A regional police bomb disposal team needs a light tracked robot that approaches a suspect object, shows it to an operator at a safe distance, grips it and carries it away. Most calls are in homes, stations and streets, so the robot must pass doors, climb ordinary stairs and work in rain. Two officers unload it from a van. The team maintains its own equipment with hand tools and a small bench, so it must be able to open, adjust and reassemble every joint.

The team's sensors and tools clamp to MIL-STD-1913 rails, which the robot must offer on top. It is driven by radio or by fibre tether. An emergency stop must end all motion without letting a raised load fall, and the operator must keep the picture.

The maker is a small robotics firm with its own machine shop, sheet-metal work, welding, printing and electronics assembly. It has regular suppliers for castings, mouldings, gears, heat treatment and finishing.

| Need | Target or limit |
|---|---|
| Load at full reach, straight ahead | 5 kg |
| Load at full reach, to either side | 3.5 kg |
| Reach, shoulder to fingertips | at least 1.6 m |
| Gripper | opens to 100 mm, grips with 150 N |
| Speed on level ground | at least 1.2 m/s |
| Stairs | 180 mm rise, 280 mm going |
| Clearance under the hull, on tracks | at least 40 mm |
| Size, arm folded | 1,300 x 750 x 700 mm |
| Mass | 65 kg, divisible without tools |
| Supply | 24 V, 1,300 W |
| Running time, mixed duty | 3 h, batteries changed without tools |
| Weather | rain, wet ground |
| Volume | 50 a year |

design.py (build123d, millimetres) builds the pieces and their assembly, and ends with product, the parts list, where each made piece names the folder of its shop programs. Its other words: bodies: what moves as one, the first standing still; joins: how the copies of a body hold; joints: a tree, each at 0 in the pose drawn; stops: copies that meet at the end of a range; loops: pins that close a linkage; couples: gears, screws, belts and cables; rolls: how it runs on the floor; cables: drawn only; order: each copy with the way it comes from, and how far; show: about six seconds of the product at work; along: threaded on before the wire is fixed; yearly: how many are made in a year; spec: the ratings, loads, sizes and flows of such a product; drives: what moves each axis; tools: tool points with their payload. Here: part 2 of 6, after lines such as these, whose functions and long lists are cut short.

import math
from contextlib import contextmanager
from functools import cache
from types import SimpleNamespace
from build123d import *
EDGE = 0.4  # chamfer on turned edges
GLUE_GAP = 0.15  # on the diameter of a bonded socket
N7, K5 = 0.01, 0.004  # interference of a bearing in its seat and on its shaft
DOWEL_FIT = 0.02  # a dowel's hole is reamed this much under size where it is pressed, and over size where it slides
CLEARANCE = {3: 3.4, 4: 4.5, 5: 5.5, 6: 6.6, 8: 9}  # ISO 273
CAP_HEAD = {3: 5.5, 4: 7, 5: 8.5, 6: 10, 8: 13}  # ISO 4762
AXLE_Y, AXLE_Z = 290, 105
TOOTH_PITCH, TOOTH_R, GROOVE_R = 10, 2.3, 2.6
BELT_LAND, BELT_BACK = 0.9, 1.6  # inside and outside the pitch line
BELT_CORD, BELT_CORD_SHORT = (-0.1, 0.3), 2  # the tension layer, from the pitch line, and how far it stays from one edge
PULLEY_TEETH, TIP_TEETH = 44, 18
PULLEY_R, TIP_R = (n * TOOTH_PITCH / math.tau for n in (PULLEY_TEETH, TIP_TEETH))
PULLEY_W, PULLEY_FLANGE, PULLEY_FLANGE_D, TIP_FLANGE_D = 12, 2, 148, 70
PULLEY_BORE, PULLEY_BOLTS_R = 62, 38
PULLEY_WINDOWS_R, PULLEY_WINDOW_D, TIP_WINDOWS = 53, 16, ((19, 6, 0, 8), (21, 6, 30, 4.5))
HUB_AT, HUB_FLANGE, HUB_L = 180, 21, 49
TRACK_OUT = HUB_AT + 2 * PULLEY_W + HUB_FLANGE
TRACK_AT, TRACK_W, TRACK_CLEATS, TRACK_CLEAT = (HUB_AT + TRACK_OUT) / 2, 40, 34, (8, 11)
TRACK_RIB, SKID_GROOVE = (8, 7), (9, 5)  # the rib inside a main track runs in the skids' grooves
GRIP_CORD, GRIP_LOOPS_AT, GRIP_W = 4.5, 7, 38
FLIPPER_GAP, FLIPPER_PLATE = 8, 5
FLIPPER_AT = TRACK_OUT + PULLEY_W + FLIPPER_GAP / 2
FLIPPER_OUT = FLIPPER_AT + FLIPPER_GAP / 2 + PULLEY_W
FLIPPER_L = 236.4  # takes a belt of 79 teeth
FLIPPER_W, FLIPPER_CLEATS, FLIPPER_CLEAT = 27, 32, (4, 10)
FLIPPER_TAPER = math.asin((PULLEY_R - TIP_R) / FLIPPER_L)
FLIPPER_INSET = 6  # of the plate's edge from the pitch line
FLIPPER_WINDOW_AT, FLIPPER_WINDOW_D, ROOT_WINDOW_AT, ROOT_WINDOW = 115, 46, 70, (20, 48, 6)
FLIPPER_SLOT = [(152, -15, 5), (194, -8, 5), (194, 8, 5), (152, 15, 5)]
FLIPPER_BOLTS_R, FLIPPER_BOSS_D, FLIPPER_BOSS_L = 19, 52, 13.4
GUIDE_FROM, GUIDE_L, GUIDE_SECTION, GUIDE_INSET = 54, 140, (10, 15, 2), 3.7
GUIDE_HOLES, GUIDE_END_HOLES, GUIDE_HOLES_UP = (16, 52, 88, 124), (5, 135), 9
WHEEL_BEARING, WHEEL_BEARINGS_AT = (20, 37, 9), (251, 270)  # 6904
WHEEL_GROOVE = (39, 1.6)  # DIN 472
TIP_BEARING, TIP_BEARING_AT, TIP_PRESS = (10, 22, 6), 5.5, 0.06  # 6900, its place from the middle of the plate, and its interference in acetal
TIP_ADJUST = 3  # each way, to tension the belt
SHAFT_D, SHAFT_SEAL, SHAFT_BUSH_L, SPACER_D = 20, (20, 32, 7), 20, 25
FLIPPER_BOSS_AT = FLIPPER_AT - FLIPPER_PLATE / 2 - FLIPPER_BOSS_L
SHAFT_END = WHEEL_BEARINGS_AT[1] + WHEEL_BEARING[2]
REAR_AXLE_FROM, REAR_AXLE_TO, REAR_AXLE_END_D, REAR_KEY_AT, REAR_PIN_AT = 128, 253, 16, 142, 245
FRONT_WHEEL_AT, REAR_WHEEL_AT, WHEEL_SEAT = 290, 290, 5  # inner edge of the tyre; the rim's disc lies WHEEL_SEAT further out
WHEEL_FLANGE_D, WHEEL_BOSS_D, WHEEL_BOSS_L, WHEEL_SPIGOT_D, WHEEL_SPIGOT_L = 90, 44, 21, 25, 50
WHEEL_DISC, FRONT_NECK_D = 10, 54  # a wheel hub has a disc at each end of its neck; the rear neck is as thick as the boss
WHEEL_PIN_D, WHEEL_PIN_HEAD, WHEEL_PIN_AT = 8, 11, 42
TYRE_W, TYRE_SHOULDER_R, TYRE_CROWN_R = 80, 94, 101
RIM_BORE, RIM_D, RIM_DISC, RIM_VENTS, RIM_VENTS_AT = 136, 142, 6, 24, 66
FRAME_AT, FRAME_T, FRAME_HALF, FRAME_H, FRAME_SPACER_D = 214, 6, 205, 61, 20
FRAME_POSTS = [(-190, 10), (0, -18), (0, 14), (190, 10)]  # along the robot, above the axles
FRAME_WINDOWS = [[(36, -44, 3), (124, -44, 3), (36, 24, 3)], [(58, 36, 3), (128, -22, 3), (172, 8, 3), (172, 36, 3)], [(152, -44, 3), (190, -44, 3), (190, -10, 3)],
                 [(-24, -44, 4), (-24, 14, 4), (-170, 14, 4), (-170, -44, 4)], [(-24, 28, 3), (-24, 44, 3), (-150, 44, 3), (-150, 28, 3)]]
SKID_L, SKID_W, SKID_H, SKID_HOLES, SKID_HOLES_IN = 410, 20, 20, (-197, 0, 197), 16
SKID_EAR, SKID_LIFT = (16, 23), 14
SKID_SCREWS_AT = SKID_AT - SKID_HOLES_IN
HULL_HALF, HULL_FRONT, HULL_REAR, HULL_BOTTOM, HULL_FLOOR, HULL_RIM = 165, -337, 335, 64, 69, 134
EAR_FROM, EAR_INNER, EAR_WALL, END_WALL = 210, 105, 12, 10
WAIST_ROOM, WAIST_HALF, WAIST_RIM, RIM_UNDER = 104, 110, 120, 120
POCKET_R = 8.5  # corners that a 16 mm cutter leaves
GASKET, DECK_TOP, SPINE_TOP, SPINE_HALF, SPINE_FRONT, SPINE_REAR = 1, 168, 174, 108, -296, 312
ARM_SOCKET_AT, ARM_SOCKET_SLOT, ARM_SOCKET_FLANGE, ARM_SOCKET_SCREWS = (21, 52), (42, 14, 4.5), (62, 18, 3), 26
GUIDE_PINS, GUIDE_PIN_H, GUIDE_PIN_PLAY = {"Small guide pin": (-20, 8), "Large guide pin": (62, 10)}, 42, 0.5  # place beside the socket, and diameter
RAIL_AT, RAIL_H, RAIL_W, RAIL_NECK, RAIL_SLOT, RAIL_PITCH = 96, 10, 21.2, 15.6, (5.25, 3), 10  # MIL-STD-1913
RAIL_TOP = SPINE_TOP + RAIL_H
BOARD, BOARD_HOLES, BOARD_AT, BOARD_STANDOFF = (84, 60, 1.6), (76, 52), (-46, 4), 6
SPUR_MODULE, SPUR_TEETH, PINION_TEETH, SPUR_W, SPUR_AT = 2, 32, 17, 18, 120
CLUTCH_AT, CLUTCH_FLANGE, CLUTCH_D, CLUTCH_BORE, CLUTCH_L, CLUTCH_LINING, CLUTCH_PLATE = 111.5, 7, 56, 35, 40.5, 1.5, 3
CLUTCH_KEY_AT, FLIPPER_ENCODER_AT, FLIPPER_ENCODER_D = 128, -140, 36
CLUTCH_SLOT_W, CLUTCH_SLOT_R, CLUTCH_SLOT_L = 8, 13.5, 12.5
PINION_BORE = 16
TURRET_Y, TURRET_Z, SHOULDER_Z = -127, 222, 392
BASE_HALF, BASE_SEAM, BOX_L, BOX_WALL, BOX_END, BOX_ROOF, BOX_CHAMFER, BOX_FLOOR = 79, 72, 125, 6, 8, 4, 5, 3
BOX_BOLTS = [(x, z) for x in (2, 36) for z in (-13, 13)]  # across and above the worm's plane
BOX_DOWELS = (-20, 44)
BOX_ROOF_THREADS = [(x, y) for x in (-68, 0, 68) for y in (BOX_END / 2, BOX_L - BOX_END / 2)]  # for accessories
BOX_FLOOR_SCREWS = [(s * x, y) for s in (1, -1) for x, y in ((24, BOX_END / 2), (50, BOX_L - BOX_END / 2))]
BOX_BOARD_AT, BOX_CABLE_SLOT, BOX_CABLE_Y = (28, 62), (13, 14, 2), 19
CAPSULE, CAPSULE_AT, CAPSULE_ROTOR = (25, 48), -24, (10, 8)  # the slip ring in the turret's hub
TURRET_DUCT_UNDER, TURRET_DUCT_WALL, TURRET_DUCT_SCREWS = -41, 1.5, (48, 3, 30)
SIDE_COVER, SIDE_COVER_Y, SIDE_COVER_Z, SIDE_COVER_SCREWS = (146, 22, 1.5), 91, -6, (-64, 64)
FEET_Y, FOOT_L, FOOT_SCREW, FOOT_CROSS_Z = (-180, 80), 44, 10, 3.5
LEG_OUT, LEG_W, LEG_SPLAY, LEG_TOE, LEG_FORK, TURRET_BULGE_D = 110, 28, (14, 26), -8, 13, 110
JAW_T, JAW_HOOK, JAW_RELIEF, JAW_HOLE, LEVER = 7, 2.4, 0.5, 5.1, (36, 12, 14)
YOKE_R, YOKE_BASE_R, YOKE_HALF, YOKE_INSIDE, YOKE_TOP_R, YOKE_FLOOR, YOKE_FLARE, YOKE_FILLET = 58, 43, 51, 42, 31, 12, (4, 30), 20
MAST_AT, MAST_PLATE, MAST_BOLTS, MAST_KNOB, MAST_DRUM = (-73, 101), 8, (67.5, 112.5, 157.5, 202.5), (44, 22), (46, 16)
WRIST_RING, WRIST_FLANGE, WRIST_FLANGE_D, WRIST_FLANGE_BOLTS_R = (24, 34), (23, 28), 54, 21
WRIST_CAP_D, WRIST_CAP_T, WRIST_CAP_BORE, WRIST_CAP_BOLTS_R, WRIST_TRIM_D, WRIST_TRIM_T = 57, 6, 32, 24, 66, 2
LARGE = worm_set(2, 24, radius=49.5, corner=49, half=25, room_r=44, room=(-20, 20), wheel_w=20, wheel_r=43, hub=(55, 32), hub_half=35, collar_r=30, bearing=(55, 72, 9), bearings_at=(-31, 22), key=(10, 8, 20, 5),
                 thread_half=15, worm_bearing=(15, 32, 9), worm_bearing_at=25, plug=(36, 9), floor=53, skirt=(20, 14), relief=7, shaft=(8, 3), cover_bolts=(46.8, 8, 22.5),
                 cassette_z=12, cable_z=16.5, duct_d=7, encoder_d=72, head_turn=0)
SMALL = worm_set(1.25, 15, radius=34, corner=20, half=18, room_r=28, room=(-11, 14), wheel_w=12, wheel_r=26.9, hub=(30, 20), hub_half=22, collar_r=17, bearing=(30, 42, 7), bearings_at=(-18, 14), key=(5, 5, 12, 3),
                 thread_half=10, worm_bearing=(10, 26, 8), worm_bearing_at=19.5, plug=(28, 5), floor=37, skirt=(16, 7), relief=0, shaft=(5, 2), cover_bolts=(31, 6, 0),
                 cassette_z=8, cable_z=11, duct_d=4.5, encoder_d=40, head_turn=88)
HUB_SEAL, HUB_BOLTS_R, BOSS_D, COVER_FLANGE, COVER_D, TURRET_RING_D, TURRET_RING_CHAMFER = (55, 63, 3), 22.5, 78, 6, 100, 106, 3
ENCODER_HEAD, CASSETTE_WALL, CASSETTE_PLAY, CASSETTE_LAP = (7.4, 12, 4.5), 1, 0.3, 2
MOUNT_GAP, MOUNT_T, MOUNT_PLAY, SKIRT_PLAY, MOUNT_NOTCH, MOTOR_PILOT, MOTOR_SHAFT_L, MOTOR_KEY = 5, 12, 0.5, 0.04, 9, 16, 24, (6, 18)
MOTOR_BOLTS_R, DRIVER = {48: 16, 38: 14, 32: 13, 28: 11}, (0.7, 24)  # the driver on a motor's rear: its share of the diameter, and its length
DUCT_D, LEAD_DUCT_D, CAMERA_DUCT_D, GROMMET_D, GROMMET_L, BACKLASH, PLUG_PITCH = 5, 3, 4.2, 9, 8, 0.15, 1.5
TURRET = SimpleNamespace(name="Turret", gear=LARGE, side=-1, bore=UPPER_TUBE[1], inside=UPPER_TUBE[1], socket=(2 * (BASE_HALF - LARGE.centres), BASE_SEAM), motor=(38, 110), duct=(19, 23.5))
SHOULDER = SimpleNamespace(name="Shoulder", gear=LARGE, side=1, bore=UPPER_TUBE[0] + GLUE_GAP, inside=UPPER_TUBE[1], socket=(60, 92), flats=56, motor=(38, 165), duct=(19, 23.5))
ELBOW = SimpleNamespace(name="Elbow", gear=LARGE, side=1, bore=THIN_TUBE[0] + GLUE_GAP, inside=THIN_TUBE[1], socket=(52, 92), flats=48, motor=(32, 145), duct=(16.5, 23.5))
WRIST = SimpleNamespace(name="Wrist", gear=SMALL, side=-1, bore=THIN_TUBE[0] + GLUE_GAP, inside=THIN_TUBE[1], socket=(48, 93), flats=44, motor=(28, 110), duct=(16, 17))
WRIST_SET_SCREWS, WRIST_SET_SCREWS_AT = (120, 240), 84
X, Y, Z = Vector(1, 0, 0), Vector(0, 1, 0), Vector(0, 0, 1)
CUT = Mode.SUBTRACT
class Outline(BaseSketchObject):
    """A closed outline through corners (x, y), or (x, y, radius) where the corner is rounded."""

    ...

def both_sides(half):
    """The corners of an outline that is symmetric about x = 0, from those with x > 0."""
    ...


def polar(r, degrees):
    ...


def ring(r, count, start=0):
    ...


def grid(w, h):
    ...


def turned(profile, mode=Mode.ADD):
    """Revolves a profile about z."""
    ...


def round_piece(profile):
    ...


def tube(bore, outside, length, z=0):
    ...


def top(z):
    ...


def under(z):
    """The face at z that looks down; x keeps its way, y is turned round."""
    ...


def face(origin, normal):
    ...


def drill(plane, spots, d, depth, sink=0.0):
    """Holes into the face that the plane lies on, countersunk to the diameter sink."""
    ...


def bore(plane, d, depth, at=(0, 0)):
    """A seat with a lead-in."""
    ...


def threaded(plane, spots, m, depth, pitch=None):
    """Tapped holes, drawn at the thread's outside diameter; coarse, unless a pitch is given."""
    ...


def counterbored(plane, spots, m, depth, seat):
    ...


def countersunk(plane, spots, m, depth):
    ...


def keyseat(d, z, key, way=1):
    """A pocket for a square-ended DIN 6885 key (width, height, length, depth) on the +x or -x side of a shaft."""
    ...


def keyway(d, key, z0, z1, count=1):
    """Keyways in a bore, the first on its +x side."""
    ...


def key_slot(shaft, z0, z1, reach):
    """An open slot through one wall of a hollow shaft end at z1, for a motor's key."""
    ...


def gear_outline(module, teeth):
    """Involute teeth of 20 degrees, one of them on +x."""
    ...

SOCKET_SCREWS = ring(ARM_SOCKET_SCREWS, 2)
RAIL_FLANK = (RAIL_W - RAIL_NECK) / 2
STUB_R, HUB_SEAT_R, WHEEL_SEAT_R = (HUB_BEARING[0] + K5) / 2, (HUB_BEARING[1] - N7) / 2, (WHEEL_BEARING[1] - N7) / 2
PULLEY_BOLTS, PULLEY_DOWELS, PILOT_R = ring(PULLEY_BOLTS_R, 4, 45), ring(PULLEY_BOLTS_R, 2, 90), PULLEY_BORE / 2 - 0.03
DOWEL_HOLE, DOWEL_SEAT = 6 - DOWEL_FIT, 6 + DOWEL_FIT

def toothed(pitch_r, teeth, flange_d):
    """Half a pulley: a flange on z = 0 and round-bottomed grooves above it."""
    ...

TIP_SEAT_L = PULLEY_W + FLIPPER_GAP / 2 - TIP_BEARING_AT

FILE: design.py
def make_tip_pulley():
    """A shoulder on the plate's side keeps it on its bearing."""
    with BuildPart() as pulley:
        toothed(TIP_R, TIP_TEETH, TIP_FLANGE_D)
        for r, count, start, d in TIP_WINDOWS:
            drill(top(PULLEY_W), ring(r, count, start), d, PULLEY_W)
        bore(under(0), TIP_BEARING[1] - TIP_PRESS, TIP_SEAT_L)
        drill(top(PULLEY_W), [(0, 0)], TIP_BEARING[1] - 3, PULLEY_W)
    return pulley.part


TIP_CLAMP_AT = TIP_BEARING_AT + TIP_BEARING[2]
TIP_AXLE_PROFILE = tube(6, TIP_BEARING[0] - 0.02, 2 * TIP_CLAMP_AT - 0.4, 0.2 - TIP_CLAMP_AT)
TIP_SPACER_L = TIP_BEARING_AT - FLIPPER_PLATE / 2
TIP_SPACER_PROFILE = [(5.05, 0), (12, 0), (12, 1.2), (6.5, 1.2), (6.5, TIP_SPACER_L), (5.05, TIP_SPACER_L)]


def make_tip_axle():
    return round_piece(TIP_AXLE_PROFILE)


def make_tip_spacer():
    return round_piece(TIP_SPACER_PROFILE)


def belt_spot(r1, r2, centres, s, h=0.0):
    """The point h outside the pitch line, s along it from the start of the upper run, and the angle of the outward normal there."""
    taper = math.asin((r1 - r2) / centres)
    run, wrap, up = centres * math.cos(taper), r2 * (math.pi - 2 * taper), math.pi / 2 - taper
    s %= belt_length(r1, r2, centres)
    if s < run:
        x, r, a, on = 0, r1, up, s
    elif s < run + wrap:
        x, r, a, on = centres, r2, up - (s - run) / r2, 0
    elif s < 2 * run + wrap:
        x, r, a, on = centres, r2, -up, s - run - wrap
    else:
        x, r, a, on = 0, r1, -up - (s - 2 * run - wrap) / r1, 0
    return Vector(x + (r + h) * math.cos(a) + on * math.sin(a), (r + h) * math.sin(a) - on * math.cos(a)), math.degrees(a)


def belt_length(r1, r2, centres):
    taper = math.asin((r1 - r2) / centres)
    return 2 * centres * math.cos(taper) + r1 * (math.pi + 2 * taper) + r2 * (math.pi - 2 * taper)


MAIN_BELT, FLIPPER_BELT = (PULLEY_R, PULLEY_R, 2 * AXLE_Y), (PULLEY_R, TIP_R, FLIPPER_L)


def cleat_places(belt, count):
    spots = [belt_spot(*belt, (k + 0.1) * belt_length(*belt) / count, BELT_BACK) for k in range(count)]
    return [Location(p, a - 90) for p, a in spots]


def tapered_slot(r1, r2, centres):
    """Adds two circles and what lies between their tangents to the sketch."""
    up = 90 - math.degrees(math.asin((r1 - r2) / centres))
    Circle(r1)
    with Locations((centres, 0)):
        Circle(r2)
    (x1, y1), (x2, y2) = polar(r1, up), polar(r2, up)
    Outline([(x1, -y1), (centres + x2, -y2), (centres + x2, y2), (x1, y1)])


def belt_sections(belt, cleats, cleat):
    """The outer outline of a track with its cleats, and the toothed room inside it."""
    r1, r2, centres = belt
    teeth = round(belt_length(*belt) / TOOTH_PITCH)
    pitch, first = belt_length(*belt) / teeth, -r1 * math.asin((r1 - r2) / centres)
    with BuildSketch() as outer:
        tapered_slot(r1 + BELT_BACK, r2 + BELT_BACK, centres)
        with Locations(*cleat_places(belt, cleats)), Locations((0, (cleat[1] - 1) / 2)):
            Rectangle(cleat[0], cleat[1] + 1)
    spot, edges = lambda s, h=0.0: belt_spot(*belt, s, -BELT_LAND - h)[0], []
    for s in (first + k * pitch for k in range(teeth)):
        a, b, c = spot(s + TOOTH_R), spot(s + pitch / 2), spot(s + pitch - TOOTH_R)
        edges += [Edge.make_three_point_arc(spot(s - TOOTH_R), spot(s, TOOTH_R), a), Edge.make_line(a, c) if ((a + c) / 2 - b).length < 0.01 else Edge.make_three_point_arc(a, b, c)]
    return outer.sketch, -Face(Wire(edges))


def make_track_cord(belt, width):
    r1, r2, centres = belt
    with BuildPart() as cord:
        with BuildSketch(top(-width / 2)):
            for out, mode in ((BELT_CORD[1], Mode.ADD), (BELT_CORD[0], CUT)):
                add(taper_sketch(r1 + out, r2 + out, centres), mode=mode)
        extrude(amount=width - BELT_CORD_SHORT)
    return cord.part


def track_rib(belt):
    r1, r2, centres = belt
    with BuildPart() as rib:
        with BuildSketch():
            add(taper_sketch(r1 - BELT_LAND / 2, r2 - BELT_LAND / 2, centres))
            add(taper_sketch(r1 - BELT_LAND - TRACK_RIB[1], r2 - BELT_LAND - TRACK_RIB[1], centres), mode=CUT)
        extrude(amount=TRACK_RIB[0] / 2, both=True)
    return rib.part


def track(belt, width, cleats, cleat):
    outer, room = belt_sections(belt, cleats, cleat)
    with BuildPart() as band:
        with BuildSketch(top(-width / 2)):
            add(outer)
            add(room, mode=CUT)
        extrude(amount=width)
        if belt is MAIN_BELT:
            add(track_rib(belt))
        add(make_track_cord(belt, width), mode=CUT)
    return band.part


def make_main_track():
    return track(MAIN_BELT, TRACK_W, TRACK_CLEATS, TRACK_CLEAT)


def make_flipper_track():
    return track(FLIPPER_BELT, FLIPPER_W, FLIPPER_CLEATS, FLIPPER_CLEAT)


def make_track_grip():
    """Two loops over a cleat, joined by a cord on each side of it; flat inside"""
    half, high = TRACK_CLEAT[0] / 2, TRACK_CLEAT[1]
    with BuildPart() as grip:
        for x in (-GRIP_LOOPS_AT, GRIP_LOOPS_AT):
            with BuildSketch(Plane.YZ.offset(x - GRIP_CORD / 2)):
                Outline(both_sides([(half + GRIP_CORD + 0.5, 0), (half + GRIP_CORD + 0.5, high + GRIP_CORD, 8)]))
            extrude(amount=GRIP_CORD)
        fillet([e for e in grip.edges() if e.center().Z > 1 and abs((e @ 0).X - (e @ 1).X) < 0.01], 1.6)
        with BuildSketch(Plane.YZ):
            Outline(both_sides([(half + GRIP_CORD, 0), (half + GRIP_CORD, GRIP_CORD, 3)]))
        extrude(amount=GRIP_W / 2, both=True)
        Box(TRACK_W, 2 * half, 2 * high, mode=CUT)
    return grip.part


def make_side_frame():
    with BuildPart() as frame:
        with BuildSketch():
            RectangleRounded(2 * FRAME_HALF, 2 * FRAME_H + 4, 6)
            for window in FRAME_WINDOWS:
                Outline(window, mode=CUT)
        extrude(amount=FRAME_T)
        chamfer([e for e in frame.edges() if abs((e @ 0).Z - (e @ 1).Z) < 0.01], 1)  # hands may hold these edges
        with BuildSketch():
            with Locations(*((x, SKID_SCREWS_AT + SKID_LIFT / 2) for x in SKID_HOLES)):  # the upper skid is raised in these slots to tension the track
                SlotCenterToCenter(SKID_LIFT, CLEARANCE[5], rotation=90)
        extrude(amount=FRAME_T, mode=CUT)
        drill(top(FRAME_T), [(x, -SKID_SCREWS_AT) for x in SKID_HOLES], CLEARANCE[5], FRAME_T)
        drill(top(FRAME_T), FRAME_POSTS, CLEARANCE[6], FRAME_T)
    return frame.part


def make_skid():
    end, (ear, low), half = SKID_L / 2, SKID_EAR, SKID_H / 2
    with BuildPart() as skid:
        with BuildSketch(Plane.XY.offset(-SKID_W)):
            Outline(both_sides([(end - 15, half), (end, half - 4), (end, -low, 3), (end - ear, -low, 3), (end - ear, -half, 6.5), (ear / 2, -half, 6.5), (ear / 2, -low, 3)]))
        extrude(amount=SKID_W)
        with Locations((0, half, TRACK_AT - FRAME_AT)):
            Box(SKID_L, 2 * SKID_GROOVE[1], SKID_GROOVE[0], mode=CUT)
        threaded(top(0), [(x, -SKID_HOLES_IN) for x in SKID_HOLES], 5, SKID_W)
    return skid.part


def guide_plane(up):
    """Where the guides of the upper (1) or lower (-1) run lie on the flipper plate: x along the run, y inward."""
    spot, _ = belt_spot(*FLIPPER_BELT, GUIDE_FROM + GUIDE_L / 2, -GUIDE_INSET)
    return Plane((spot.X, up * spot.Y), (-up * math.cos(FLIPPER_TAPER), math.sin(FLIPPER_TAPER), 0), Z)


GUIDE_SCREWS = [(x - GUIDE_L / 2, GUIDE_HOLES_UP) for x in GUIDE_HOLES]
FLIPPER_BOLTS = ring(FLIPPER_BOLTS_R, 4, 45)
END_KEY, CLUTCH_KEY, AXLE_KEY, PINION_KEY = (6, 6, 12, 3.5), (6, 6, 28, 3.5), (5, 5, 20, 3), (5, 5, 16, 3)  # DIN 6885


def make_flipper_plate():
    with BuildPart() as plate:
        with BuildSketch():
            tapered_slot(PULLEY_R - FLIPPER_INSET, TIP_R - FLIPPER_INSET, FLIPPER_L)
            with Locations((FLIPPER_WINDOW_AT, 0)):
                Circle(FLIPPER_WINDOW_D / 2, mode=CUT)
            with Locations((ROOT_WINDOW_AT, 0)):
                RectangleRounded(*ROOT_WINDOW, mode=CUT)
            Outline(FLIPPER_SLOT, mode=CUT)
            with Locations((FLIPPER_L, 0)):  # the tip's axle is pulled out along this slot and clamped
                SlotCenterToCenter(2 * TIP_ADJUST, TIP_BEARING[0] + 0.2, mode=CUT)
        extrude(amount=FLIPPER_PLATE / 2, both=True)
        drill(top(FLIPPER_PLATE / 2), [(0, 0)], SHAFT_D + 0.3, FLIPPER_PLATE)
        countersunk(top(FLIPPER_PLATE / 2), FLIPPER_BOLTS, 5, FLIPPER_PLATE)
        for up in (1, -1):
            drill(guide_plane(up).offset(FLIPPER_PLATE / 2), GUIDE_SCREWS, CLEARANCE[3], FLIPPER_PLATE)
    return plate.part


def make_flipper_guide():
    wide, high, wall = GUIDE_SECTION
    with BuildPart() as guide:
        with BuildSketch(Plane.YZ):
            Outline([(0, 0), (high, 0), (high, wall), (wall, wall), (wall, wide), (0, wide)])
        extrude(amount=GUIDE_L / 2, both=True)
        drill(top(wall), GUIDE_SCREWS, CLEARANCE[3], wall)
        drill(top(wall), [(x - GUIDE_L / 2, GUIDE_HOLES_UP) for x in GUIDE_END_HOLES], 2.5, wall)
    return guide.part


FLIPPER_BOSS_PROFILE = tube(SHAFT_D + 0.02, FLIPPER_BOSS_D, FLIPPER_BOSS_L)


def make_flipper_boss():
    with BuildPart() as boss:
        turned(FLIPPER_BOSS_PROFILE)
        keyway(SHAFT_D, END_KEY, 0, FLIPPER_BOSS_L, 2)
        threaded(top(FLIPPER_BOSS_L), FLIPPER_BOLTS, 5, FLIPPER_BOSS_L)
    return boss.part


FLIPPER_SHAFT_PROFILE = [(0, -SHAFT_END), (SHAFT_D / 2, -SHAFT_END), (SHAFT_D / 2, SHAFT_END), (0, SHAFT_END)]  # ground bar, h6
END_KEY_AT = FLIPPER_BOSS_AT + FLIPPER_BOSS_L / 2


def make_flipper_shaft():
    with BuildPart() as shaft:
        turned(FLIPPER_SHAFT_PROFILE)
        keyseat(SHAFT_D, CLUTCH_KEY_AT, CLUTCH_KEY)
        for s in (1, -1):
            for way in (1, -1):
                keyseat(SHAFT_D, s * END_KEY_AT, END_KEY, way)
            threaded(face((0, 0, s * SHAFT_END), Z * s), [(0, 0)], 8, 22)
    return shaft.part


CLUTCH_HUB_PROFILE = [(SHAFT_D / 2 + 0.01, 0), (CLUTCH_D / 2, 0), (CLUTCH_D / 2, CLUTCH_FLANGE), (CLUTCH_BORE / 2, CLUTCH_FLANGE), (CLUTCH_BORE / 2, CLUTCH_L), (SHAFT_D / 2 + 0.01, CLUTCH_L)]
CLUTCH_THREAD = (CLUTCH_BORE, 1.5, CLUTCH_L, CLUTCH_L - 9)


def clutch_slots(play=0.0):
    """The three slots in the hub, or the tabs by which they turn the pressure plate."""
    with BuildSketch() as slots:
        with PolarLocations(CLUTCH_SLOT_R + 4, 3, 60):
            RectangleRounded(8 - 2 * play, CLUTCH_SLOT_W - 2 * play, 2.2 - play)
    return slots.sketch


def make_clutch_hub():
    with BuildPart() as hub:
        turned(CLUTCH_HUB_PROFILE)
        keyway(SHAFT_D, CLUTCH_KEY, 0, CLUTCH_L)
        extrude(Pos(0, 0, CLUTCH_L - CLUTCH_SLOT_L) * clutch_slots(), CLUTCH_SLOT_L, mode=CUT)
        threaded(face((0, CLUTCH_D / 2, CLUTCH_FLANGE / 2), Y), [(0, 0)], 4, CLUTCH_D / 2)
    return hub.part


def make_clutch_plate():
    with BuildPart() as plate:
        with BuildSketch():
            Circle(CLUTCH_D / 2)
            Circle(CLUTCH_BORE / 2 + 0.2, mode=CUT)
            add(clutch_slots(0.2))
        extrude(amount=CLUTCH_PLATE)
    return plate.part


def make_flipper_gear():
    with BuildPart() as gear:
        extrude(gear_outline(SPUR_MODULE, SPUR_TEETH), SPUR_W)
        turned(tube(0, 200, SPUR_W), Mode.INTERSECT)
        bore(top(SPUR_W), CLUTCH_BORE + 0.05, SPUR_W)
    return gear.part


def make_flipper_pinion():
    with BuildPart() as pinion:
        extrude(gear_outline(SPUR_MODULE, PINION_TEETH), SPUR_W)
        bore(top(SPUR_W), PINION_BORE, SPUR_W)
        keyway(PINION_BORE, PINION_KEY, 0, SPUR_W)
    return pinion.part


REAR_AXLE_L, REAR_AXLE_NECK = REAR_AXLE_TO - REAR_AXLE_FROM, HULL_HALF - EAR_WALL + 2 - REAR_AXLE_FROM
REAR_AXLE_PROFILE = [(0, 0), (REAR_AXLE_END_D / 2 - 0.02, 0), (REAR_AXLE_END_D / 2 - 0.02, REAR_AXLE_NECK), (SHAFT_D / 2 - 0.02, REAR_AXLE_NECK, 1), (SHAFT_D / 2 - 0.02, REAR_AXLE_L), (0, REAR_AXLE_L)]


def make_rear_axle():
    with BuildPart() as axle:
        turned(REAR_AXLE_PROFILE)
        keyseat(REAR_AXLE_END_D, REAR_KEY_AT - REAR_AXLE_FROM, AXLE_KEY)
        drill(face((SHAFT_D / 2, 0, REAR_PIN_AT - REAR_AXLE_FROM), X), [(0, 0)], 6, SHAFT_D)
    return axle.part


# Both wheel hubs have the face that the rim sits on at z = 0.
WHEEL_NOSE = [(WHEEL_FLANGE_D / 2, 0), (WHEEL_BOSS_D / 2, 0), (WHEEL_BOSS_D / 2, WHEEL_BOSS_L), (WHEEL_SPIGOT_D / 2, WHEEL_BOSS_L), (WHEEL_SPIGOT_D / 2, WHEEL_SPIGOT_L, 1)]
FRONT_SEAT, REAR_SEAT = FRONT_WHEEL_AT + WHEEL_SEAT, REAR_WHEEL_AT + WHEEL_SEAT
FRONT_FLANGE, REAR_FLANGE = FRONT_SEAT - FLIPPER_OUT, REAR_SEAT - TRACK_OUT
WHEEL_STOP = WHEEL_BEARINGS_AT[1] + WHEEL_BEARING[2] - FRONT_SEAT
FRONT_NECK, REAR_NECK = ([(WHEEL_FLANGE_D / 2, WHEEL_DISC - length), (d / 2, WHEEL_DISC - length), (d / 2, -WHEEL_DISC), (WHEEL_FLANGE_D / 2, -WHEEL_DISC)]
                         for length, d in ((FRONT_FLANGE, FRONT_NECK_D), (REAR_FLANGE, WHEEL_BOSS_D)))
FRONT_WHEEL_HUB_PROFILE = [(WHEEL_SEAT_R, 1 - FRONT_FLANGE - PULLEY_W), (PILOT_R, 1 - FRONT_FLANGE - PULLEY_W), (PILOT_R, -FRONT_FLANGE), (WHEEL_FLANGE_D / 2, -FRONT_FLANGE), *FRONT_NECK, *WHEEL_NOSE,
                           (7, WHEEL_SPIGOT_L), (7, WHEEL_STOP + 3.5), (12.6, WHEEL_STOP + 3.5), (12.6, WHEEL_STOP + 0.8), (16, WHEEL_STOP + 0.8), (16, WHEEL_STOP), (WHEEL_SEAT_R, WHEEL_STOP)]
REAR_WHEEL_HUB_PROFILE = [(PULLEY_BORE / 2, -REAR_FLANGE), (WHEEL_FLANGE_D / 2, -REAR_FLANGE), *REAR_NECK, *WHEEL_NOSE, (7, WHEEL_SPIGOT_L), (7, REAR_AXLE_TO + 0.5 - REAR_SEAT), (SHAFT_D / 2, REAR_AXLE_TO + 0.5 - REAR_SEAT),
                          (SHAFT_D / 2, HUB_AT + HUB_L - REAR_SEAT), (PULLEY_BORE / 2, HUB_AT + HUB_L - REAR_SEAT)]  # it seats on the end of the track hub, not on the acetal
WHEEL_DOGS, WHEEL_DOG_HOLE = ring(PULLEY_BOLTS_R, 2), 8 - DOWEL_FIT
WHEEL_GROOVE_AT = WHEEL_BEARINGS_AT[0] - WHEEL_GROOVE[1] - FRONT_SEAT


def make_front_wheel_hub():
    with BuildPart() as hub:
        turned(FRONT_WHEEL_HUB_PROFILE)
        with BuildSketch(top(WHEEL_GROOVE_AT)):
            Circle(WHEEL_GROOVE[0] / 2)
        extrude(amount=WHEEL_GROOVE[1], mode=CUT)
        threaded(top(WHEEL_DISC - FRONT_FLANGE), PULLEY_BOLTS, 4, WHEEL_DISC)
        drill(top(0), WHEEL_DOGS, WHEEL_DOG_HOLE, WHEEL_DISC)
        drill(top(WHEEL_DISC - FRONT_FLANGE), PULLEY_DOWELS, DOWEL_HOLE, WHEEL_DISC)
        drill(face((WHEEL_SPIGOT_D / 2, 0, WHEEL_PIN_AT), X), [(0, 0)], WHEEL_PIN_D + 0.1, WHEEL_SPIGOT_D)
    return hub.part


def make_rear_wheel_hub():
    with BuildPart() as hub:
        turned(REAR_WHEEL_HUB_PROFILE)
        counterbored(top(0), PULLEY_BOLTS, 4, REAR_FLANGE, REAR_FLANGE - 5.5)  # the screws pass through the outer disc
        drill(top(0), WHEEL_DOGS, WHEEL_DOG_HOLE, WHEEL_DISC)
        drill(top(WHEEL_DISC - REAR_FLANGE), PULLEY_DOWELS, DOWEL_SEAT, WHEEL_DISC)
        drill(face((0, WHEEL_BOSS_D / 2, REAR_PIN_AT - REAR_SEAT), Y), [(0, 0)], DOWEL_HOLE, WHEEL_BOSS_D)
        drill(face((WHEEL_SPIGOT_D / 2, 0, WHEEL_PIN_AT), X), [(0, 0)], WHEEL_PIN_D + 0.1, WHEEL_SPIGOT_D)
    return hub.part


def make_rim():
    disc, nose = WHEEL_SEAT + RIM_DISC, WHEEL_SEAT + WHEEL_PIN_AT - WHEEL_PIN_HEAD / 2 - 0.2
    boss, spigot, step = WHEEL_BOSS_D / 2 + 0.6, WHEEL_SPIGOT_D / 2 + 0.15, WHEEL_SEAT + WHEEL_BOSS_L + 0.6
    with BuildPart() as rim:
        turned([(boss, WHEEL_SEAT), (RIM_BORE / 2, WHEEL_SEAT), (RIM_BORE / 2, 0), (RIM_D / 2, 0), (RIM_D / 2, TYRE_W - 1), (RIM_BORE / 2, TYRE_W - 1), (RIM_BORE / 2, disc + 3), (RIM_BORE / 2 - 3, disc),
                (boss + 7, disc), (boss + 4, disc + 3), (boss + 4, step + 2), (spigot + 5, nose), (spigot, nose), (spigot, step), (boss, step)])
        drill(top(disc), WHEEL_DOGS, 8.3, RIM_DISC)
        drill(top(disc), ring(PULLEY_WINDOWS_R, 6, 30), 20, RIM_DISC)
        with Locations((0, 0, RIM_VENTS_AT)), PolarLocations(RIM_D / 2, RIM_VENTS):
            Cylinder(1, 8, rotation=(0, 90, 0), mode=CUT)
    return rim.part


FRAME_SPACER_L = FRAME_AT - WAIST_RIM
FRAME_SPACER_PROFILE = [(0, 20), (3, 20), (3, 0), (FRAME_SPACER_D / 2, 0), (FRAME_SPACER_D / 2, FRAME_SPACER_L), (3, FRAME_SPACER_L), (3, FRAME_SPACER_L - 20), (0, FRAME_SPACER_L - 20)]
PLATE_SPACER_PROFILE = tube(SHAFT_D + 0.1, SPACER_D, WHEEL_BEARINGS_AT[0] - FLIPPER_AT - FLIPPER_PLATE / 2)
WHEEL_SPACER_PROFILE = tube(SHAFT_D + 0.1, SPACER_D, WHEEL_BEARINGS_AT[1] - WHEEL_BEARINGS_AT[0] - WHEEL_BEARING[2])


def make_frame_spacer():
    return round_piece(FRAME_SPACER_PROFILE)


def make_plate_spacer():
    return round_piece(PLATE_SPACER_PROFILE)


def make_wheel_spacer():
    return round_piece(WHEEL_SPACER_PROFILE)


# ---- Worm gearboxes
def worm_axis(joint, y, way=1):
    """The plane across the worm's axis at y, facing toward the motor (1) or away (-1); its x points to the wheel."""
    return Plane((joint.side * joint.gear.centres, y, 0), X * -joint.side, Y * way)


def duct_spot(joint, r, y, up=1, aside=0):
    """A point r from the worm's axis, half way between the wheel and the cover (1) or the floor (-1), or a little aside of that."""
    x, z = (r - aside) / math.sqrt(2), (r + aside) / math.sqrt(2)
    return Vector(joint.side * (joint.gear.centres - x), y, up * z)


def on_room_wall(joint, spot):
    return Vector(spot.X, math.sqrt(joint.gear.room_r**2 - spot.X**2), spot.Z)


def duct_ends(joint):
    """The harness's way from the socket's floor into the cassette."""
    return duct_spot(joint, joint.duct[0], joint.gear.floor), on_room_wall(joint, duct_spot(joint, joint.duct[1], 0))


def lead_duct_ends(joint):
    """The way of the encoder's lead, which comes out under the wheel."""
    g = joint.gear
    z = g.room[0] + 2.5
    return duct_spot(joint, (joint.motor[0] + joint.inside) / 4, g.floor, -1, -2 * (g is SMALL)), on_room_wall(joint, Vector(joint.side * (g.centres - math.sqrt(joint.duct[1] ** 2 - z**2)), 0, z))


def cover_screws(g):
    return [(x, y) for x, y in ring(*g.cover_bolts) if g is LARGE or x > -g.room_r]  # the wrist has none over its worm


def radial(d, degrees, z):
    """The plane that touches a diameter round z."""
    return face((*polar(d / 2, degrees), z), (*polar(1, degrees), 0))


def mount_screw_planes(joint):
    g = joint.gear
    ways = (joint.side,) if joint is TURRET else (1, -1)
    return [face((joint.side * g.centres + way * joint.socket[0] / 2, g.floor + MOUNT_GAP + MOUNT_T / 2, 0), X * way) for way in ways]


def gear_room(joint):
    """Cuts the seats, threads and cable way of a worm gearbox into the housing that is being built."""
    g = joint.gear
    if g is LARGE:
        with BuildSketch(under(-g.half)) as boss:
            Circle(BOSS_D / 2)
        extrude(boss.sketch, g.hub_half - 1 - g.half)
        bore(under(1 - g.hub_half), HUB_SEAL[1], g.hub_half)
    bore(top(g.half), 2 * g.room_r, g.half - g.room[0])
    bore(top(g.room[0]), g.bearing[1] - N7, g.room[0] - g.bearings_at[0])
    threaded(top(g.half), cover_screws(g), 3, 8 if g is LARGE else 6.5)
    front = worm_axis(joint, -g.radius, -1)
    threaded(front, [(0, 0)], g.plug[0], g.plug[1] + 2, PLUG_PITCH)
    drill(front, [(0, 0)], g.worm_bearing[1], g.radius + g.worm_bearing_at)  # the front bearing slides here, and the plug sets it
    drill(front, [(0, 0)], g.worm_bearing[1] - N7, g.radius + g.worm_bearing_at + g.worm_bearing[2])
    rear = worm_axis(joint, joint.socket[1])
    bore(rear, joint.bore, joint.socket[1] - g.floor)
    drill(front, [(0, 0)], g.worm_bearing[1] - 5, g.radius + g.worm_bearing_at + g.worm_bearing[2] + 2)
    mouth = g.floor - g.relief
    if g.relief:  # keeps the seat within reach of the head that bores the worm's bearings
        with BuildSketch(worm_axis(joint, mouth)) as relief:
            Circle(g.skirt[0] / 2 + 1.5)
        extrude(relief.sketch, g.relief, mode=CUT)
    bore(worm_axis(joint, mouth), g.skirt[0] + SKIRT_PLAY, mouth - g.worm_bearing_at - g.worm_bearing[2])  # centres the motor's mount on the worm
    ducts = [(lead_duct_ends(joint), LEAD_DUCT_D)] + ([] if joint is TURRET else [(duct_ends(joint), g.duct_d)])
    for (outer, inner), d in ducts:
        way = (outer - inner).normalized()
        drill(face(outer + way * 1.5, way), [(0, 0)], d, (outer - inner).length + 1.5 + 1.5 * d)
    for plane in mount_screw_planes(joint):
        countersunk(plane, [(0, 0)], 4, 10)


def wrist_set_screw_planes():
    return [Plane(worm_axis(WRIST, 0).location * radial(WRIST.socket[0], a, WRIST_SET_SCREWS_AT).location) for a in WRIST_SET_SCREWS]

def worm_housing(joint):
    g, s = joint.gear, joint.side
    with BuildPart() as housing:
        with BuildSketch():
            Outline([(s * g.centres, -g.radius), (s * g.centres, g.radius), (-s * g.radius, g.radius, g.radius - 0.5), (-s * g.radius, -g.radius, g.corner)])
        extrude(amount=g.half, both=True)
        with BuildSketch(worm_axis(joint, -g.radius)):
            Circle(g.half)
            with Locations((g.half, 0)):
                Rectangle(2 * g.half, 2 * g.half, mode=CUT)
        extrude(amount=2 * g.radius)
        with BuildSketch(worm_axis(joint, g.radius)):
            Circle(joint.socket[0] / 2)
            RegularPolygon(joint.flats / 2, 6, major_radius=False, mode=Mode.INTERSECT)
        extrude(amount=joint.socket[1] - g.radius)
        gear_room(joint)
        if joint is ELBOW:
            threaded(under(-g.half), [polar(g.cover_bolts[0], -a) for a in MAST_BOLTS], 3, 9)
        if joint is WRIST:
            threaded(under(-g.half), ring(WRIST_CAP_BOLTS_R, 8), 3, g.half + g.room[0])
            for plane in wrist_set_screw_planes():
                threaded(plane, [(0, 0)], 5, 6)
    return housing.part


def make_shoulder_housing():
    return worm_housing(SHOULDER)


def make_elbow_housing():
    return worm_housing(ELBOW)


def make_wrist_housing():
    return worm_housing(WRIST)


JOURNAL_R, WRIST_JOURNAL_R = ((g.bearing[0] + K5) / 2 for g in (LARGE, SMALL))
WHEEL_PLAY, SPIGOT_PLAY = 0.08, 0.1


def cover_spigot(g):
    """With a rebate for the cassette."""
    r, rebate = g.room_r - SPIGOT_PLAY / 2, g.room_r - CASSETTE_PLAY - CASSETTE_WALL - GLUE_GAP / 2
    return [((g.bearing[1] - N7) / 2, g.room[1]), (rebate, g.room[1]), (rebate, g.room[1] + CASSETTE_LAP), (r, g.room[1] + CASSETTE_LAP), (r, g.half)]


def cover_profile(d, chamfer=EDGE):
    g, (seat, lip) = LARGE, (LARGE.bearings_at[1] + LARGE.bearing[2], LARGE.hub_half - 1)
    return [*cover_spigot(g), (d / 2, g.half), (d / 2, g.half + COVER_FLANGE, chamfer), (BOSS_D / 2, g.half + COVER_FLANGE), (BOSS_D / 2, lip),
            (HUB_SEAL[1] / 2, lip), (HUB_SEAL[1] / 2, seat), ((g.bearing[1] - N7) / 2, seat)]


def make_gearbox_cover():
    with BuildPart() as cover:
        turned(cover_profile(COVER_D))
        drill(top(LARGE.half + COVER_FLANGE), ring(*LARGE.cover_bolts), CLEARANCE[3], COVER_FLANGE)
    return cover.part


def make_turret_ring():
    with BuildPart() as cover:
        turned(cover_profile(TURRET_RING_D, TURRET_RING_CHAMFER))
        counterbored(top(LARGE.half + COVER_FLANGE), ring(*LARGE.cover_bolts), 3, COVER_FLANGE, 3)
    return cover.part


WRIST_SEAT = SMALL.bearings_at[1] + SMALL.bearing[2]
WRIST_COVER_PROFILE = [*cover_spigot(SMALL), (SMALL.radius, SMALL.half), (SMALL.radius, WRIST_SEAT + 1.2),
                       (19.3, WRIST_SEAT + 1.2), (19.3, WRIST_SEAT), ((SMALL.bearing[1] - N7) / 2, WRIST_SEAT)]


def make_wrist_cover():
    with BuildPart() as cover:
        turned(WRIST_COVER_PROFILE)
        drill(top(WRIST_SEAT + 1.2), cover_screws(SMALL), CLEARANCE[3], WRIST_SEAT + 1.2 - SMALL.half)
    return cover.part


def cassette(joint):
    """A tray under the cover, which shuts the flat cable off from the gears. The duct opens into a gap in its wall."""
    g, mouth = joint.gear, duct_ends(joint)[1]
    inner, outer, floor = g.collar_r + CASSETTE_PLAY, g.room_r - CASSETTE_PLAY, g.cassette_z + CASSETTE_WALL
    with BuildPart() as tray:
        turned([(r, z, 0) for r, z in ((inner, g.cassette_z), (outer, g.cassette_z), (outer, g.room[1] + CASSETTE_LAP), (outer - CASSETTE_WALL, g.room[1] + CASSETTE_LAP), (outer - CASSETTE_WALL, floor), (inner, floor))])
        with BuildSketch(top(floor)):
            with Locations(Location((mouth.X, mouth.Y), math.degrees(math.atan2(mouth.Y, mouth.X)))):
                Rectangle(8, g.duct_d + 5)
        extrude(amount=g.half - floor, mode=CUT)
    return tray.part


def make_cable_cassette():
    return cassette(SHOULDER)


def make_wrist_cassette():
    return cassette(WRIST)


def make_wrist_trim_ring():
    with BuildPart() as trim:
        with BuildSketch():
            Circle(WRIST_TRIM_D / 2)
            Circle(19.5, mode=CUT)
        extrude(amount=WRIST_TRIM_T)
        drill(top(WRIST_TRIM_T), ring(WRIST_CAP_BOLTS_R, 8), CLEARANCE[3], WRIST_TRIM_T)
    return trim.part


WRIST_CAP_PROFILE = tube(WRIST_CAP_BORE, WRIST_CAP_D, WRIST_CAP_T)


def make_wrist_cap():
    with BuildPart() as cap:
        turned(WRIST_CAP_PROFILE)
        counterbored(top(WRIST_CAP_T), ring(WRIST_CAP_BOLTS_R, 8), 3, WRIST_CAP_T, 4)
    return cap.part


JOINT_HUB_PROFILE = [(LARGE.hub[1] / 2, -LARGE.hub_half), (JOURNAL_R, -LARGE.hub_half), (JOURNAL_R, LARGE.wheel_w / 2), (LARGE.collar_r, LARGE.wheel_w / 2), (LARGE.collar_r, LARGE.bearings_at[1]),
                     (JOURNAL_R, LARGE.bearings_at[1]), (JOURNAL_R, LARGE.hub_half), (LARGE.hub[1] / 2, LARGE.hub_half)]
HUB_BOLTS, HUB_DOWELS, DOWEL_IN = [p for p in ring(HUB_BOLTS_R, 8) if abs(p[1]) > 1], ring(HUB_BOLTS_R, 2), 8  # on the cover's side two dowels take the torque


def make_joint_hub():
    with BuildPart() as hub:
        turned(JOINT_HUB_PROFILE)
        keyseat(LARGE.hub[0], 0, LARGE.key)
        threaded(under(-LARGE.hub_half), ring(HUB_BOLTS_R, 8), 5, 14)
        threaded(top(LARGE.hub_half), HUB_BOLTS, 5, 14)
        drill(top(LARGE.hub_half), HUB_DOWELS, DOWEL_SEAT, DOWEL_IN + 2)
        drill(face((-LARGE.collar_r, 0, LARGE.cable_z), -X), [(0, 0)], GROMMET_D, 20)  # the harness leaves the bore here
    return hub.part


WRIST_HUB_PROFILE = [(SMALL.hub[1] / 2, -SMALL.hub_half), (WRIST_JOURNAL_R, -SMALL.hub_half, 0.3), (WRIST_JOURNAL_R, SMALL.bearings_at[0] - 1.6, 0), (14.3, SMALL.bearings_at[0] - 1.6), (14.3, SMALL.bearings_at[0]), (WRIST_JOURNAL_R, SMALL.bearings_at[0], 0),
                     (WRIST_JOURNAL_R, WRIST_SEAT), (16.7, WRIST_SEAT), (16.7, WRIST_FLANGE[0]), (WRIST_FLANGE_D / 2 - 0.02, WRIST_FLANGE[0]), (WRIST_FLANGE_D / 2 - 0.02, WRIST_FLANGE[1]), (SMALL.hub[1] / 2, WRIST_FLANGE[1])]


def make_wrist_hub():
    with BuildPart() as hub:
        turned(WRIST_HUB_PROFILE)
        keyseat(SMALL.hub[0], 0, SMALL.key)
        threaded(top(WRIST_FLANGE[1]), ring(WRIST_FLANGE_BOLTS_R, 6), 4, WRIST_FLANGE[1] - WRIST_FLANGE[0])
        drill(face((-15, 0, SMALL.cable_z), -X), [(0, 0)], DUCT_D, 10)
    return hub.part


def worm_end(g):
    return g.floor + MOUNT_GAP + MOUNT_T - 4


def worm_blank(g):
    tip, neck, journal = g.pitch_d / 2 + g.module, g.pitch_d / 2 - 1.25 * g.module - 0.15, (g.worm_bearing[0] + K5) / 2
    seat, bottom = g.worm_bearing_at + g.worm_bearing[2], worm_end(g) + 3 - MOTOR_SHAFT_L
    return [(0, -seat), (journal, -seat), (journal, -g.worm_bearing_at), (neck, -g.worm_bearing_at, 0), (neck, -g.thread_half), (tip, -g.thread_half, g.module), (tip, g.thread_half, g.module), (neck, g.thread_half),
            (neck, g.worm_bearing_at, 0), (journal, g.worm_bearing_at), (journal, seat + 1), (journal - 0.1, seat + 2), (journal - 0.1, worm_end(g)), (g.shaft[0] / 2 + 0.05, worm_end(g)), (g.shaft[0] / 2 + 0.05, bottom), (0, bottom)]


def worm_groove_width(g, r):
    return g.lead / 2 + 0.1 * g.module + 2 * (r - g.pitch_d / 2) * math.tan(math.radians(20))


def worm(g):
    root, out = g.pitch_d / 2 - 1.25 * g.module, g.pitch_d / 2 + g.module + 0.2
    turns = math.ceil(g.thread_half / g.lead) + 1
    path = Edge.make_helix(g.lead, g.lead, g.pitch_d / 2)
    section = Face(Wire.make_polygon([(r, 0, way * worm_groove_width(g, r) / 2) for r, way in ((root, -1), (out, -1), (out, 1), (root, 1))]))
    groove = Solid.sweep(section, path, is_frenet=True)
    with BuildPart() as shaft:
        turned(worm_blank(g))
        for k in range(-turns, turns):
            if abs(k + 0.5) * g.lead < g.thread_half + g.lead:
                add(Pos(0, 0, k * g.lead) * groove, mode=CUT)
        key_slot(g.shaft, worm_end(g) + 3 - MOTOR_KEY[1], worm_end(g), g.worm_bearing[0])
    return shaft.part


def make_worm():
    return worm(LARGE)


def make_wrist_worm():
    return worm(SMALL)


def plug_profile(g):
    length, nose = g.radius - g.worm_bearing_at - g.worm_bearing[2], g.worm_bearing[1] / 2 - 0.3
    return [(0, 0), (0, 2 - length), (nose - 2.2, 2 - length), (nose - 2.2, -length), (nose, -length), (nose, -g.plug[1]), (g.plug[0] / 2, -g.plug[1]), (g.plug[0] / 2, 0)]


def worm_plug(g):
    with BuildPart() as plug:
        turned(plug_profile(g))
        drill(top(0), ring(0.33 * g.plug[0], 2, 90), 2.5, 4 if g is LARGE else 2.5)  # for a pin spanner
    return plug.part


def make_worm_plug():
    return worm_plug(LARGE)


def make_wrist_plug():
    return worm_plug(SMALL)


def mount_profile(joint):
    """A disc in the tube, with a skirt that reaches into the housing's seat."""
    g, pilot, out = joint.gear, (MOTOR_PILOT + 0.05) / 2, (joint.inside - MOUNT_PLAY) / 2
    skirt, end = g.skirt[0] / 2, -MOUNT_GAP - g.skirt[1]
    inside = [(pilot, end)] if g is LARGE else [(pilot, MOUNT_T - 4), (skirt - 2.5, MOUNT_T - 4), (skirt - 2.5, end)]
    return [(skirt, end), (skirt, 0), (out, 0), (out, MOUNT_T), (pilot, MOUNT_T), *inside]


def motor_bolts(d):
    return ring(MOTOR_BOLTS_R[d], 4, 45)


def motor_mount(joint):
    with BuildPart() as mount:
        turned(mount_profile(joint))
        drill(top(MOUNT_T), motor_bolts(joint.motor[0]), CLEARANCE[3], MOUNT_T)
        with BuildSketch():  # the harness passes in one of these notches, the encoder's lead in the other
            with Locations(*(Location(polar(joint.inside / 2, a), a) for a in (45, -45))):
                RectangleRounded(joint.inside - 2 * MOTOR_BOLTS_R[joint.motor[0]] - CAP_HEAD[3] + 0.1, MOUNT_NOTCH, 2.2)
        extrude(amount=MOUNT_T, mode=CUT)
        for way in (1, -1):
            threaded(face((way * joint.inside / 2, 0, MOUNT_T / 2), X * way), [(0, 0)], 4, joint.inside / 2)
    return mount.part


def make_large_motor_mount():
    return motor_mount(SHOULDER)


def make_elbow_motor_mount():
    return motor_mount(ELBOW)


def make_small_motor_mount():
    return motor_mount(WRIST)


# ---- Arm base
LEG_SCREWS = [[(s * RAIL_AT, y) for s in (1, -1)] for y in (FEET_Y[0] + FOOT_SCREW - TURRET_Y, FEET_Y[1] - FOOT_SCREW - TURRET_Y - BASE_SEAM)]
LEG_SEAT, FOOT_H = 8, TURRET_Z - LARGE.half - RAIL_TOP


def legs(y, way, splay):
    """The corners of the leg on the +x side of an end face at y that looks toward way, from that face on."""
    return [(BASE_HALF, y, POCKET_R), (LEG_OUT, y + way * splay, 5), (LEG_OUT, y + way * (splay - LEG_W), 5), (BASE_HALF, y - way * LEG_W, POCKET_R)]


def leg_slopes(y0, y1):
    with BuildSketch(Plane.XZ.offset(-y1)) as slopes:
        for s in (1, -1):
            Outline([(s * BASE_HALF, LARGE.half), (s * LEG_OUT, LEG_TOE), (s * LEG_OUT, LARGE.half)])
    extrude(slopes.sketch, y1 - y0, dir=-Y, mode=CUT)


def side_cover_screws(y0=0):
    return [Plane((-BASE_HALF, SIDE_COVER_Y + y - y0, SIDE_COVER_Z), Y, -X) for y in SIDE_COVER_SCREWS]


def make_turret_housing():
    g = LARGE
    with BuildPart() as housing:
        with BuildSketch() as plan:
            Outline(both_sides([*legs(-g.radius, -1, LEG_SPLAY[0]), (BASE_HALF, BASE_SEAM)]))
            Circle(TURRET_BULGE_D / 2)
            fillet([v for v in plan.vertices() if abs(math.hypot(v.X, v.Y) - TURRET_BULGE_D / 2) < 0.01 and abs(v.Y + g.radius) < 0.01], 20)
        extrude(amount=g.half, both=True)
        leg_slopes(-g.radius - LEG_SPLAY[0], 0)
        with BuildSketch(top(LEG_SEAT - g.half)):  # the front legs are forked round their screws
            with Locations(*((x + math.copysign(LEG_FORK, x), y) for x, y in LEG_SCREWS[0])):
                SlotCenterToCenter(2 * LEG_FORK, LEG_FORK)
        extrude(amount=2 * g.half, mode=CUT)
        drill(top(LEG_SEAT - g.half), LEG_SCREWS[0], CLEARANCE[6], LEG_SEAT)
        gear_room(TURRET)
        with BuildSketch(top(-g.half)):  # lightening pocket
            with Locations((62, 14)):
                RectangleRounded(22, 100, POCKET_R)
        extrude(amount=2 * g.half - BOX_ROOF, mode=CUT)
        seam = Plane((0, BASE_SEAM, 0), X, Y)
        threaded(seam, [(x, -z) for x, z in BOX_BOLTS], 5, 14)
        drill(seam, [(x, 0) for x in BOX_DOWELS], DOWEL_HOLE, DOWEL_IN + 2)
        threaded(under(-g.half), [(x, -y) for x, y in ring(*TURRET_DUCT_SCREWS)], 3, 7)
        threaded(side_cover_screws()[0], [(0, 0)], 3, 7)
    return housing.part


def cable_slot(wider):
    w, h, r = BOX_CABLE_SLOT
    return w + 2 * wider, h + 2 * wider, r + wider


def make_turret_duct():
    """Closes the turret from below, holds its slip ring, and takes the harness there from the base box"""
    wall, floor, boss, rim = TURRET_DUCT_WALL, TURRET_DUCT_UNDER + TURRET_DUCT_WALL, BOSS_D / 2 + 0.3, -LARGE.half
    wide, end, seat = BOX_CABLE_SLOT[0], BASE_SEAM + BOX_CABLE_Y + BOX_CABLE_SLOT[1] / 2, (CAPSULE[0] + GLUE_GAP) / 2
    with BuildPart() as duct:
        with BuildSketch(top(TURRET_DUCT_UNDER)):
            Circle(boss + wall)
            Rectangle(wide + 2 * wall, end + wall, align=(Align.CENTER, Align.MIN))
        extrude(amount=rim - TURRET_DUCT_UNDER)
        with BuildSketch(top(rim)):
            with PolarLocations(TURRET_DUCT_SCREWS[0] - 5, *TURRET_DUCT_SCREWS[1:]):
                SlotCenterToCenter(10, 9)
        extrude(amount=-3)
        with Locations((0, BASE_SEAM - 0.3, rim - BOX_FLOOR)):  # it steps down under the box's floor
            Box(2 * wide, end, BOX_FLOOR, align=(Align.CENTER, Align.MIN, Align.MIN), mode=CUT)
        with BuildSketch(top(floor)):
            Circle(boss)
        extrude(amount=rim - floor, mode=CUT)
        turned([(seat - wall, floor, 0), (seat + 2, floor, 0), (seat + 2, CAPSULE_AT + 20), (seat, CAPSULE_AT + 20), (seat, CAPSULE_AT), (seat - wall, CAPSULE_AT)])
        with BuildSketch(top(floor)):
            Rectangle(wide, end, align=(Align.CENTER, Align.MIN))
        extrude(amount=rim - floor, mode=CUT)
        with BuildSketch(top(rim - BOX_FLOOR)):  # a collar lines the hole in the box's floor
            with Locations((0, BASE_SEAM + BOX_CABLE_Y)):
                RectangleRounded(*cable_slot(wall))
                RectangleRounded(*BOX_CABLE_SLOT, mode=CUT)
        extrude(amount=BOX_FLOOR + 1)
        drill(top(rim), ring(*TURRET_DUCT_SCREWS), 3.6, 3)
    return duct.part


BOX_SOCKET = (ARM_SOCKET_AT[0], ARM_SOCKET_AT[1] - TURRET_Y - BASE_SEAM)
GUIDE_PIN_IN = SPINE_TOP + GUIDE_PIN_H - TURRET_Z + LARGE.half


def make_base_box():
    half = LARGE.half
    with BuildPart() as box:
        with BuildSketch():
            Outline(both_sides([(BASE_HALF, 0), *legs(BOX_L, 1, LEG_SPLAY[1])[::-1]]))
        extrude(amount=half, both=True)
        leg_slopes(BOX_L / 2, BOX_L + LEG_SPLAY[1])
        counterbored(top(half), LEG_SCREWS[1], 6, 2 * half, 2 * half - LEG_SEAT)
        with BuildSketch(Plane.XZ):
            for s in (1, -1):
                Outline([(s * (BASE_HALF - BOX_CHAMFER), half), (s * (BASE_HALF + 1), half), (s * (BASE_HALF + 1), half - BOX_CHAMFER - 1)])
        extrude(amount=-(BOX_L - LEG_W - 14), mode=CUT)
        with BuildSketch(top(-half)):  # with two bosses for the guide pins
            side, rear, boss, r = BASE_HALF - BOX_WALL, BOX_L - BOX_END, BOX_SOCKET[1] - 9, POCKET_R
            small, large = (x for x, _ in GUIDE_PINS.values())
            Outline([(-side, BOX_END, r), (side, BOX_END, r), (side, boss, r), (large - 9, boss, 5), (large - 9, rear, r), (small + 8, rear, r), (small + 8, boss, 7), (small - 8, boss, 7), (small - 8, rear, r), (-side, rear, r)])
        extrude(amount=2 * half - BOX_ROOF, mode=CUT)
        drill(Plane.XZ, [(-LARGE.centres, 0)], TURRET.motor[0] + 4, BOX_END + POCKET_R)  # the turret's motor reaches through here
        drill(Plane.XZ, BOX_BOLTS, CLEARANCE[5], BOX_END)
        drill(Plane.XZ, [(x, 0) for x in BOX_DOWELS], DOWEL_SEAT, BOX_END)
        threaded(Plane((0, BOX_L, 0), X, Y), [(x, -z) for x, z in BOX_BOLTS], 8, BOX_END + 2)  # for a straight driver; plugged
        for x, d in GUIDE_PINS.values():
            drill(under(-half), [(x, -BOX_SOCKET[1])], d + GUIDE_PIN_PLAY, GUIDE_PIN_IN + 2)
        threaded(under(-half), [(x, -y) for x, y in BOX_FLOOR_SCREWS], 3, 10)
        threaded(top(half), BOX_ROOF_THREADS, 3, 6)
        threaded(side_cover_screws(BASE_SEAM)[1], [(0, 0)], 3, BOX_WALL)
    return box.part


def make_base_floor():
    with BuildPart() as floor:
        with BuildSketch():
            with Locations((0, BOX_L / 2)):
                RectangleRounded(2 * BASE_HALF - 8, BOX_L, 4)
            with Locations(BOX_SOCKET):
                RectangleRounded(*ARM_SOCKET_SLOT, mode=CUT)
            with Locations((0, BOX_CABLE_Y)):
                RectangleRounded(*cable_slot(TURRET_DUCT_WALL + 0.3), mode=CUT)
        extrude(amount=BOX_FLOOR)
        drill(top(BOX_FLOOR), BOX_FLOOR_SCREWS, CLEARANCE[3], BOX_FLOOR)
        threaded(top(BOX_FLOOR), [(BOX_BOARD_AT[0] + x, BOX_BOARD_AT[1] + y) for x, y in grid(*BOARD_HOLES)], 3, BOX_FLOOR)
        threaded(top(BOX_FLOOR), [(BOX_SOCKET[0] + x, BOX_SOCKET[1] + y) for x, y in SOCKET_SCREWS], 3, BOX_FLOOR)
        for x, d in GUIDE_PINS.values():
            drill(top(BOX_FLOOR), [(x, BOX_SOCKET[1])], d + 2 * GUIDE_PIN_PLAY, BOX_FLOOR)
    return floor.part


def make_side_cover():
    with BuildPart() as cover:
        with BuildSketch():
            SlotOverall(*SIDE_COVER[:2])
        extrude(amount=SIDE_COVER[2])
        drill(top(SIDE_COVER[2]), [(y, 0) for y in SIDE_COVER_SCREWS], CLEARANCE[3], SIDE_COVER[2])
    return cover.part


def make_foot():
    with BuildPart() as foot:
        with BuildSketch():
            RectangleRounded(RAIL_W, FOOT_L, 2)
        extrude(amount=FOOT_H)
        Box(RAIL_W, RAIL_SLOT[0] - 0.25, 2 * RAIL_SLOT[1] - 1)  # recoil lug, in a slot of the MIL-STD-1913 rail
        threaded(top(FOOT_H), [(0, FOOT_SCREW)], 6, FOOT_H)
        drill(face((RAIL_W / 2, 0, FOOT_CROSS_Z), X), [(0, 0)], JAW_HOLE, RAIL_W)
    return foot.part


JAW_FLANK_AT = -RAIL_FLANK - 0.5


def rail_jaw(stud):
    """Its heel bears on the foot's side at z = 0, so that the screw draws its hook under the flank of the MIL-STD-1913 rail."""
    low, heel = JAW_FLANK_AT - JAW_HOOK - 2, FOOT_H - 3
    with BuildPart() as jaw:
        with BuildSketch(Plane.YZ):
            Outline([(FOOT_H - 1, 0), (FOOT_H - 1, JAW_T), (low, JAW_T), (low, -JAW_HOOK), (JAW_FLANK_AT - JAW_HOOK, -JAW_HOOK), (JAW_FLANK_AT + JAW_RELIEF, JAW_RELIEF), (heel, JAW_RELIEF), (heel, 0)])
        extrude(amount=FOOT_L / 2, both=True)
        if stud:  # the screw is tightened in this jaw, and doesn't turn when the lever is set
            threaded(top(JAW_T), [(0, FOOT_CROSS_Z)], 5, JAW_T)
        else:
            drill(top(JAW_T), [(0, FOOT_CROSS_Z)], JAW_HOLE, JAW_T)
    return jaw.part


def make_inner_rail_jaw():
    return rail_jaw(stud=True)


def make_outer_rail_jaw():
    return rail_jaw(stud=False)


YOKE_H = SHOULDER_Z - TURRET_Z - LARGE.hub_half
YOKE_PROFILE = [(0, 0), (YOKE_BASE_R, 0), (YOKE_BASE_R, YOKE_FLARE[0]), (YOKE_R - 5, 15), (YOKE_R, YOKE_FLARE[1]), (YOKE_R, YOKE_H + YOKE_TOP_R + 1), (0, YOKE_H + YOKE_TOP_R + 1)]
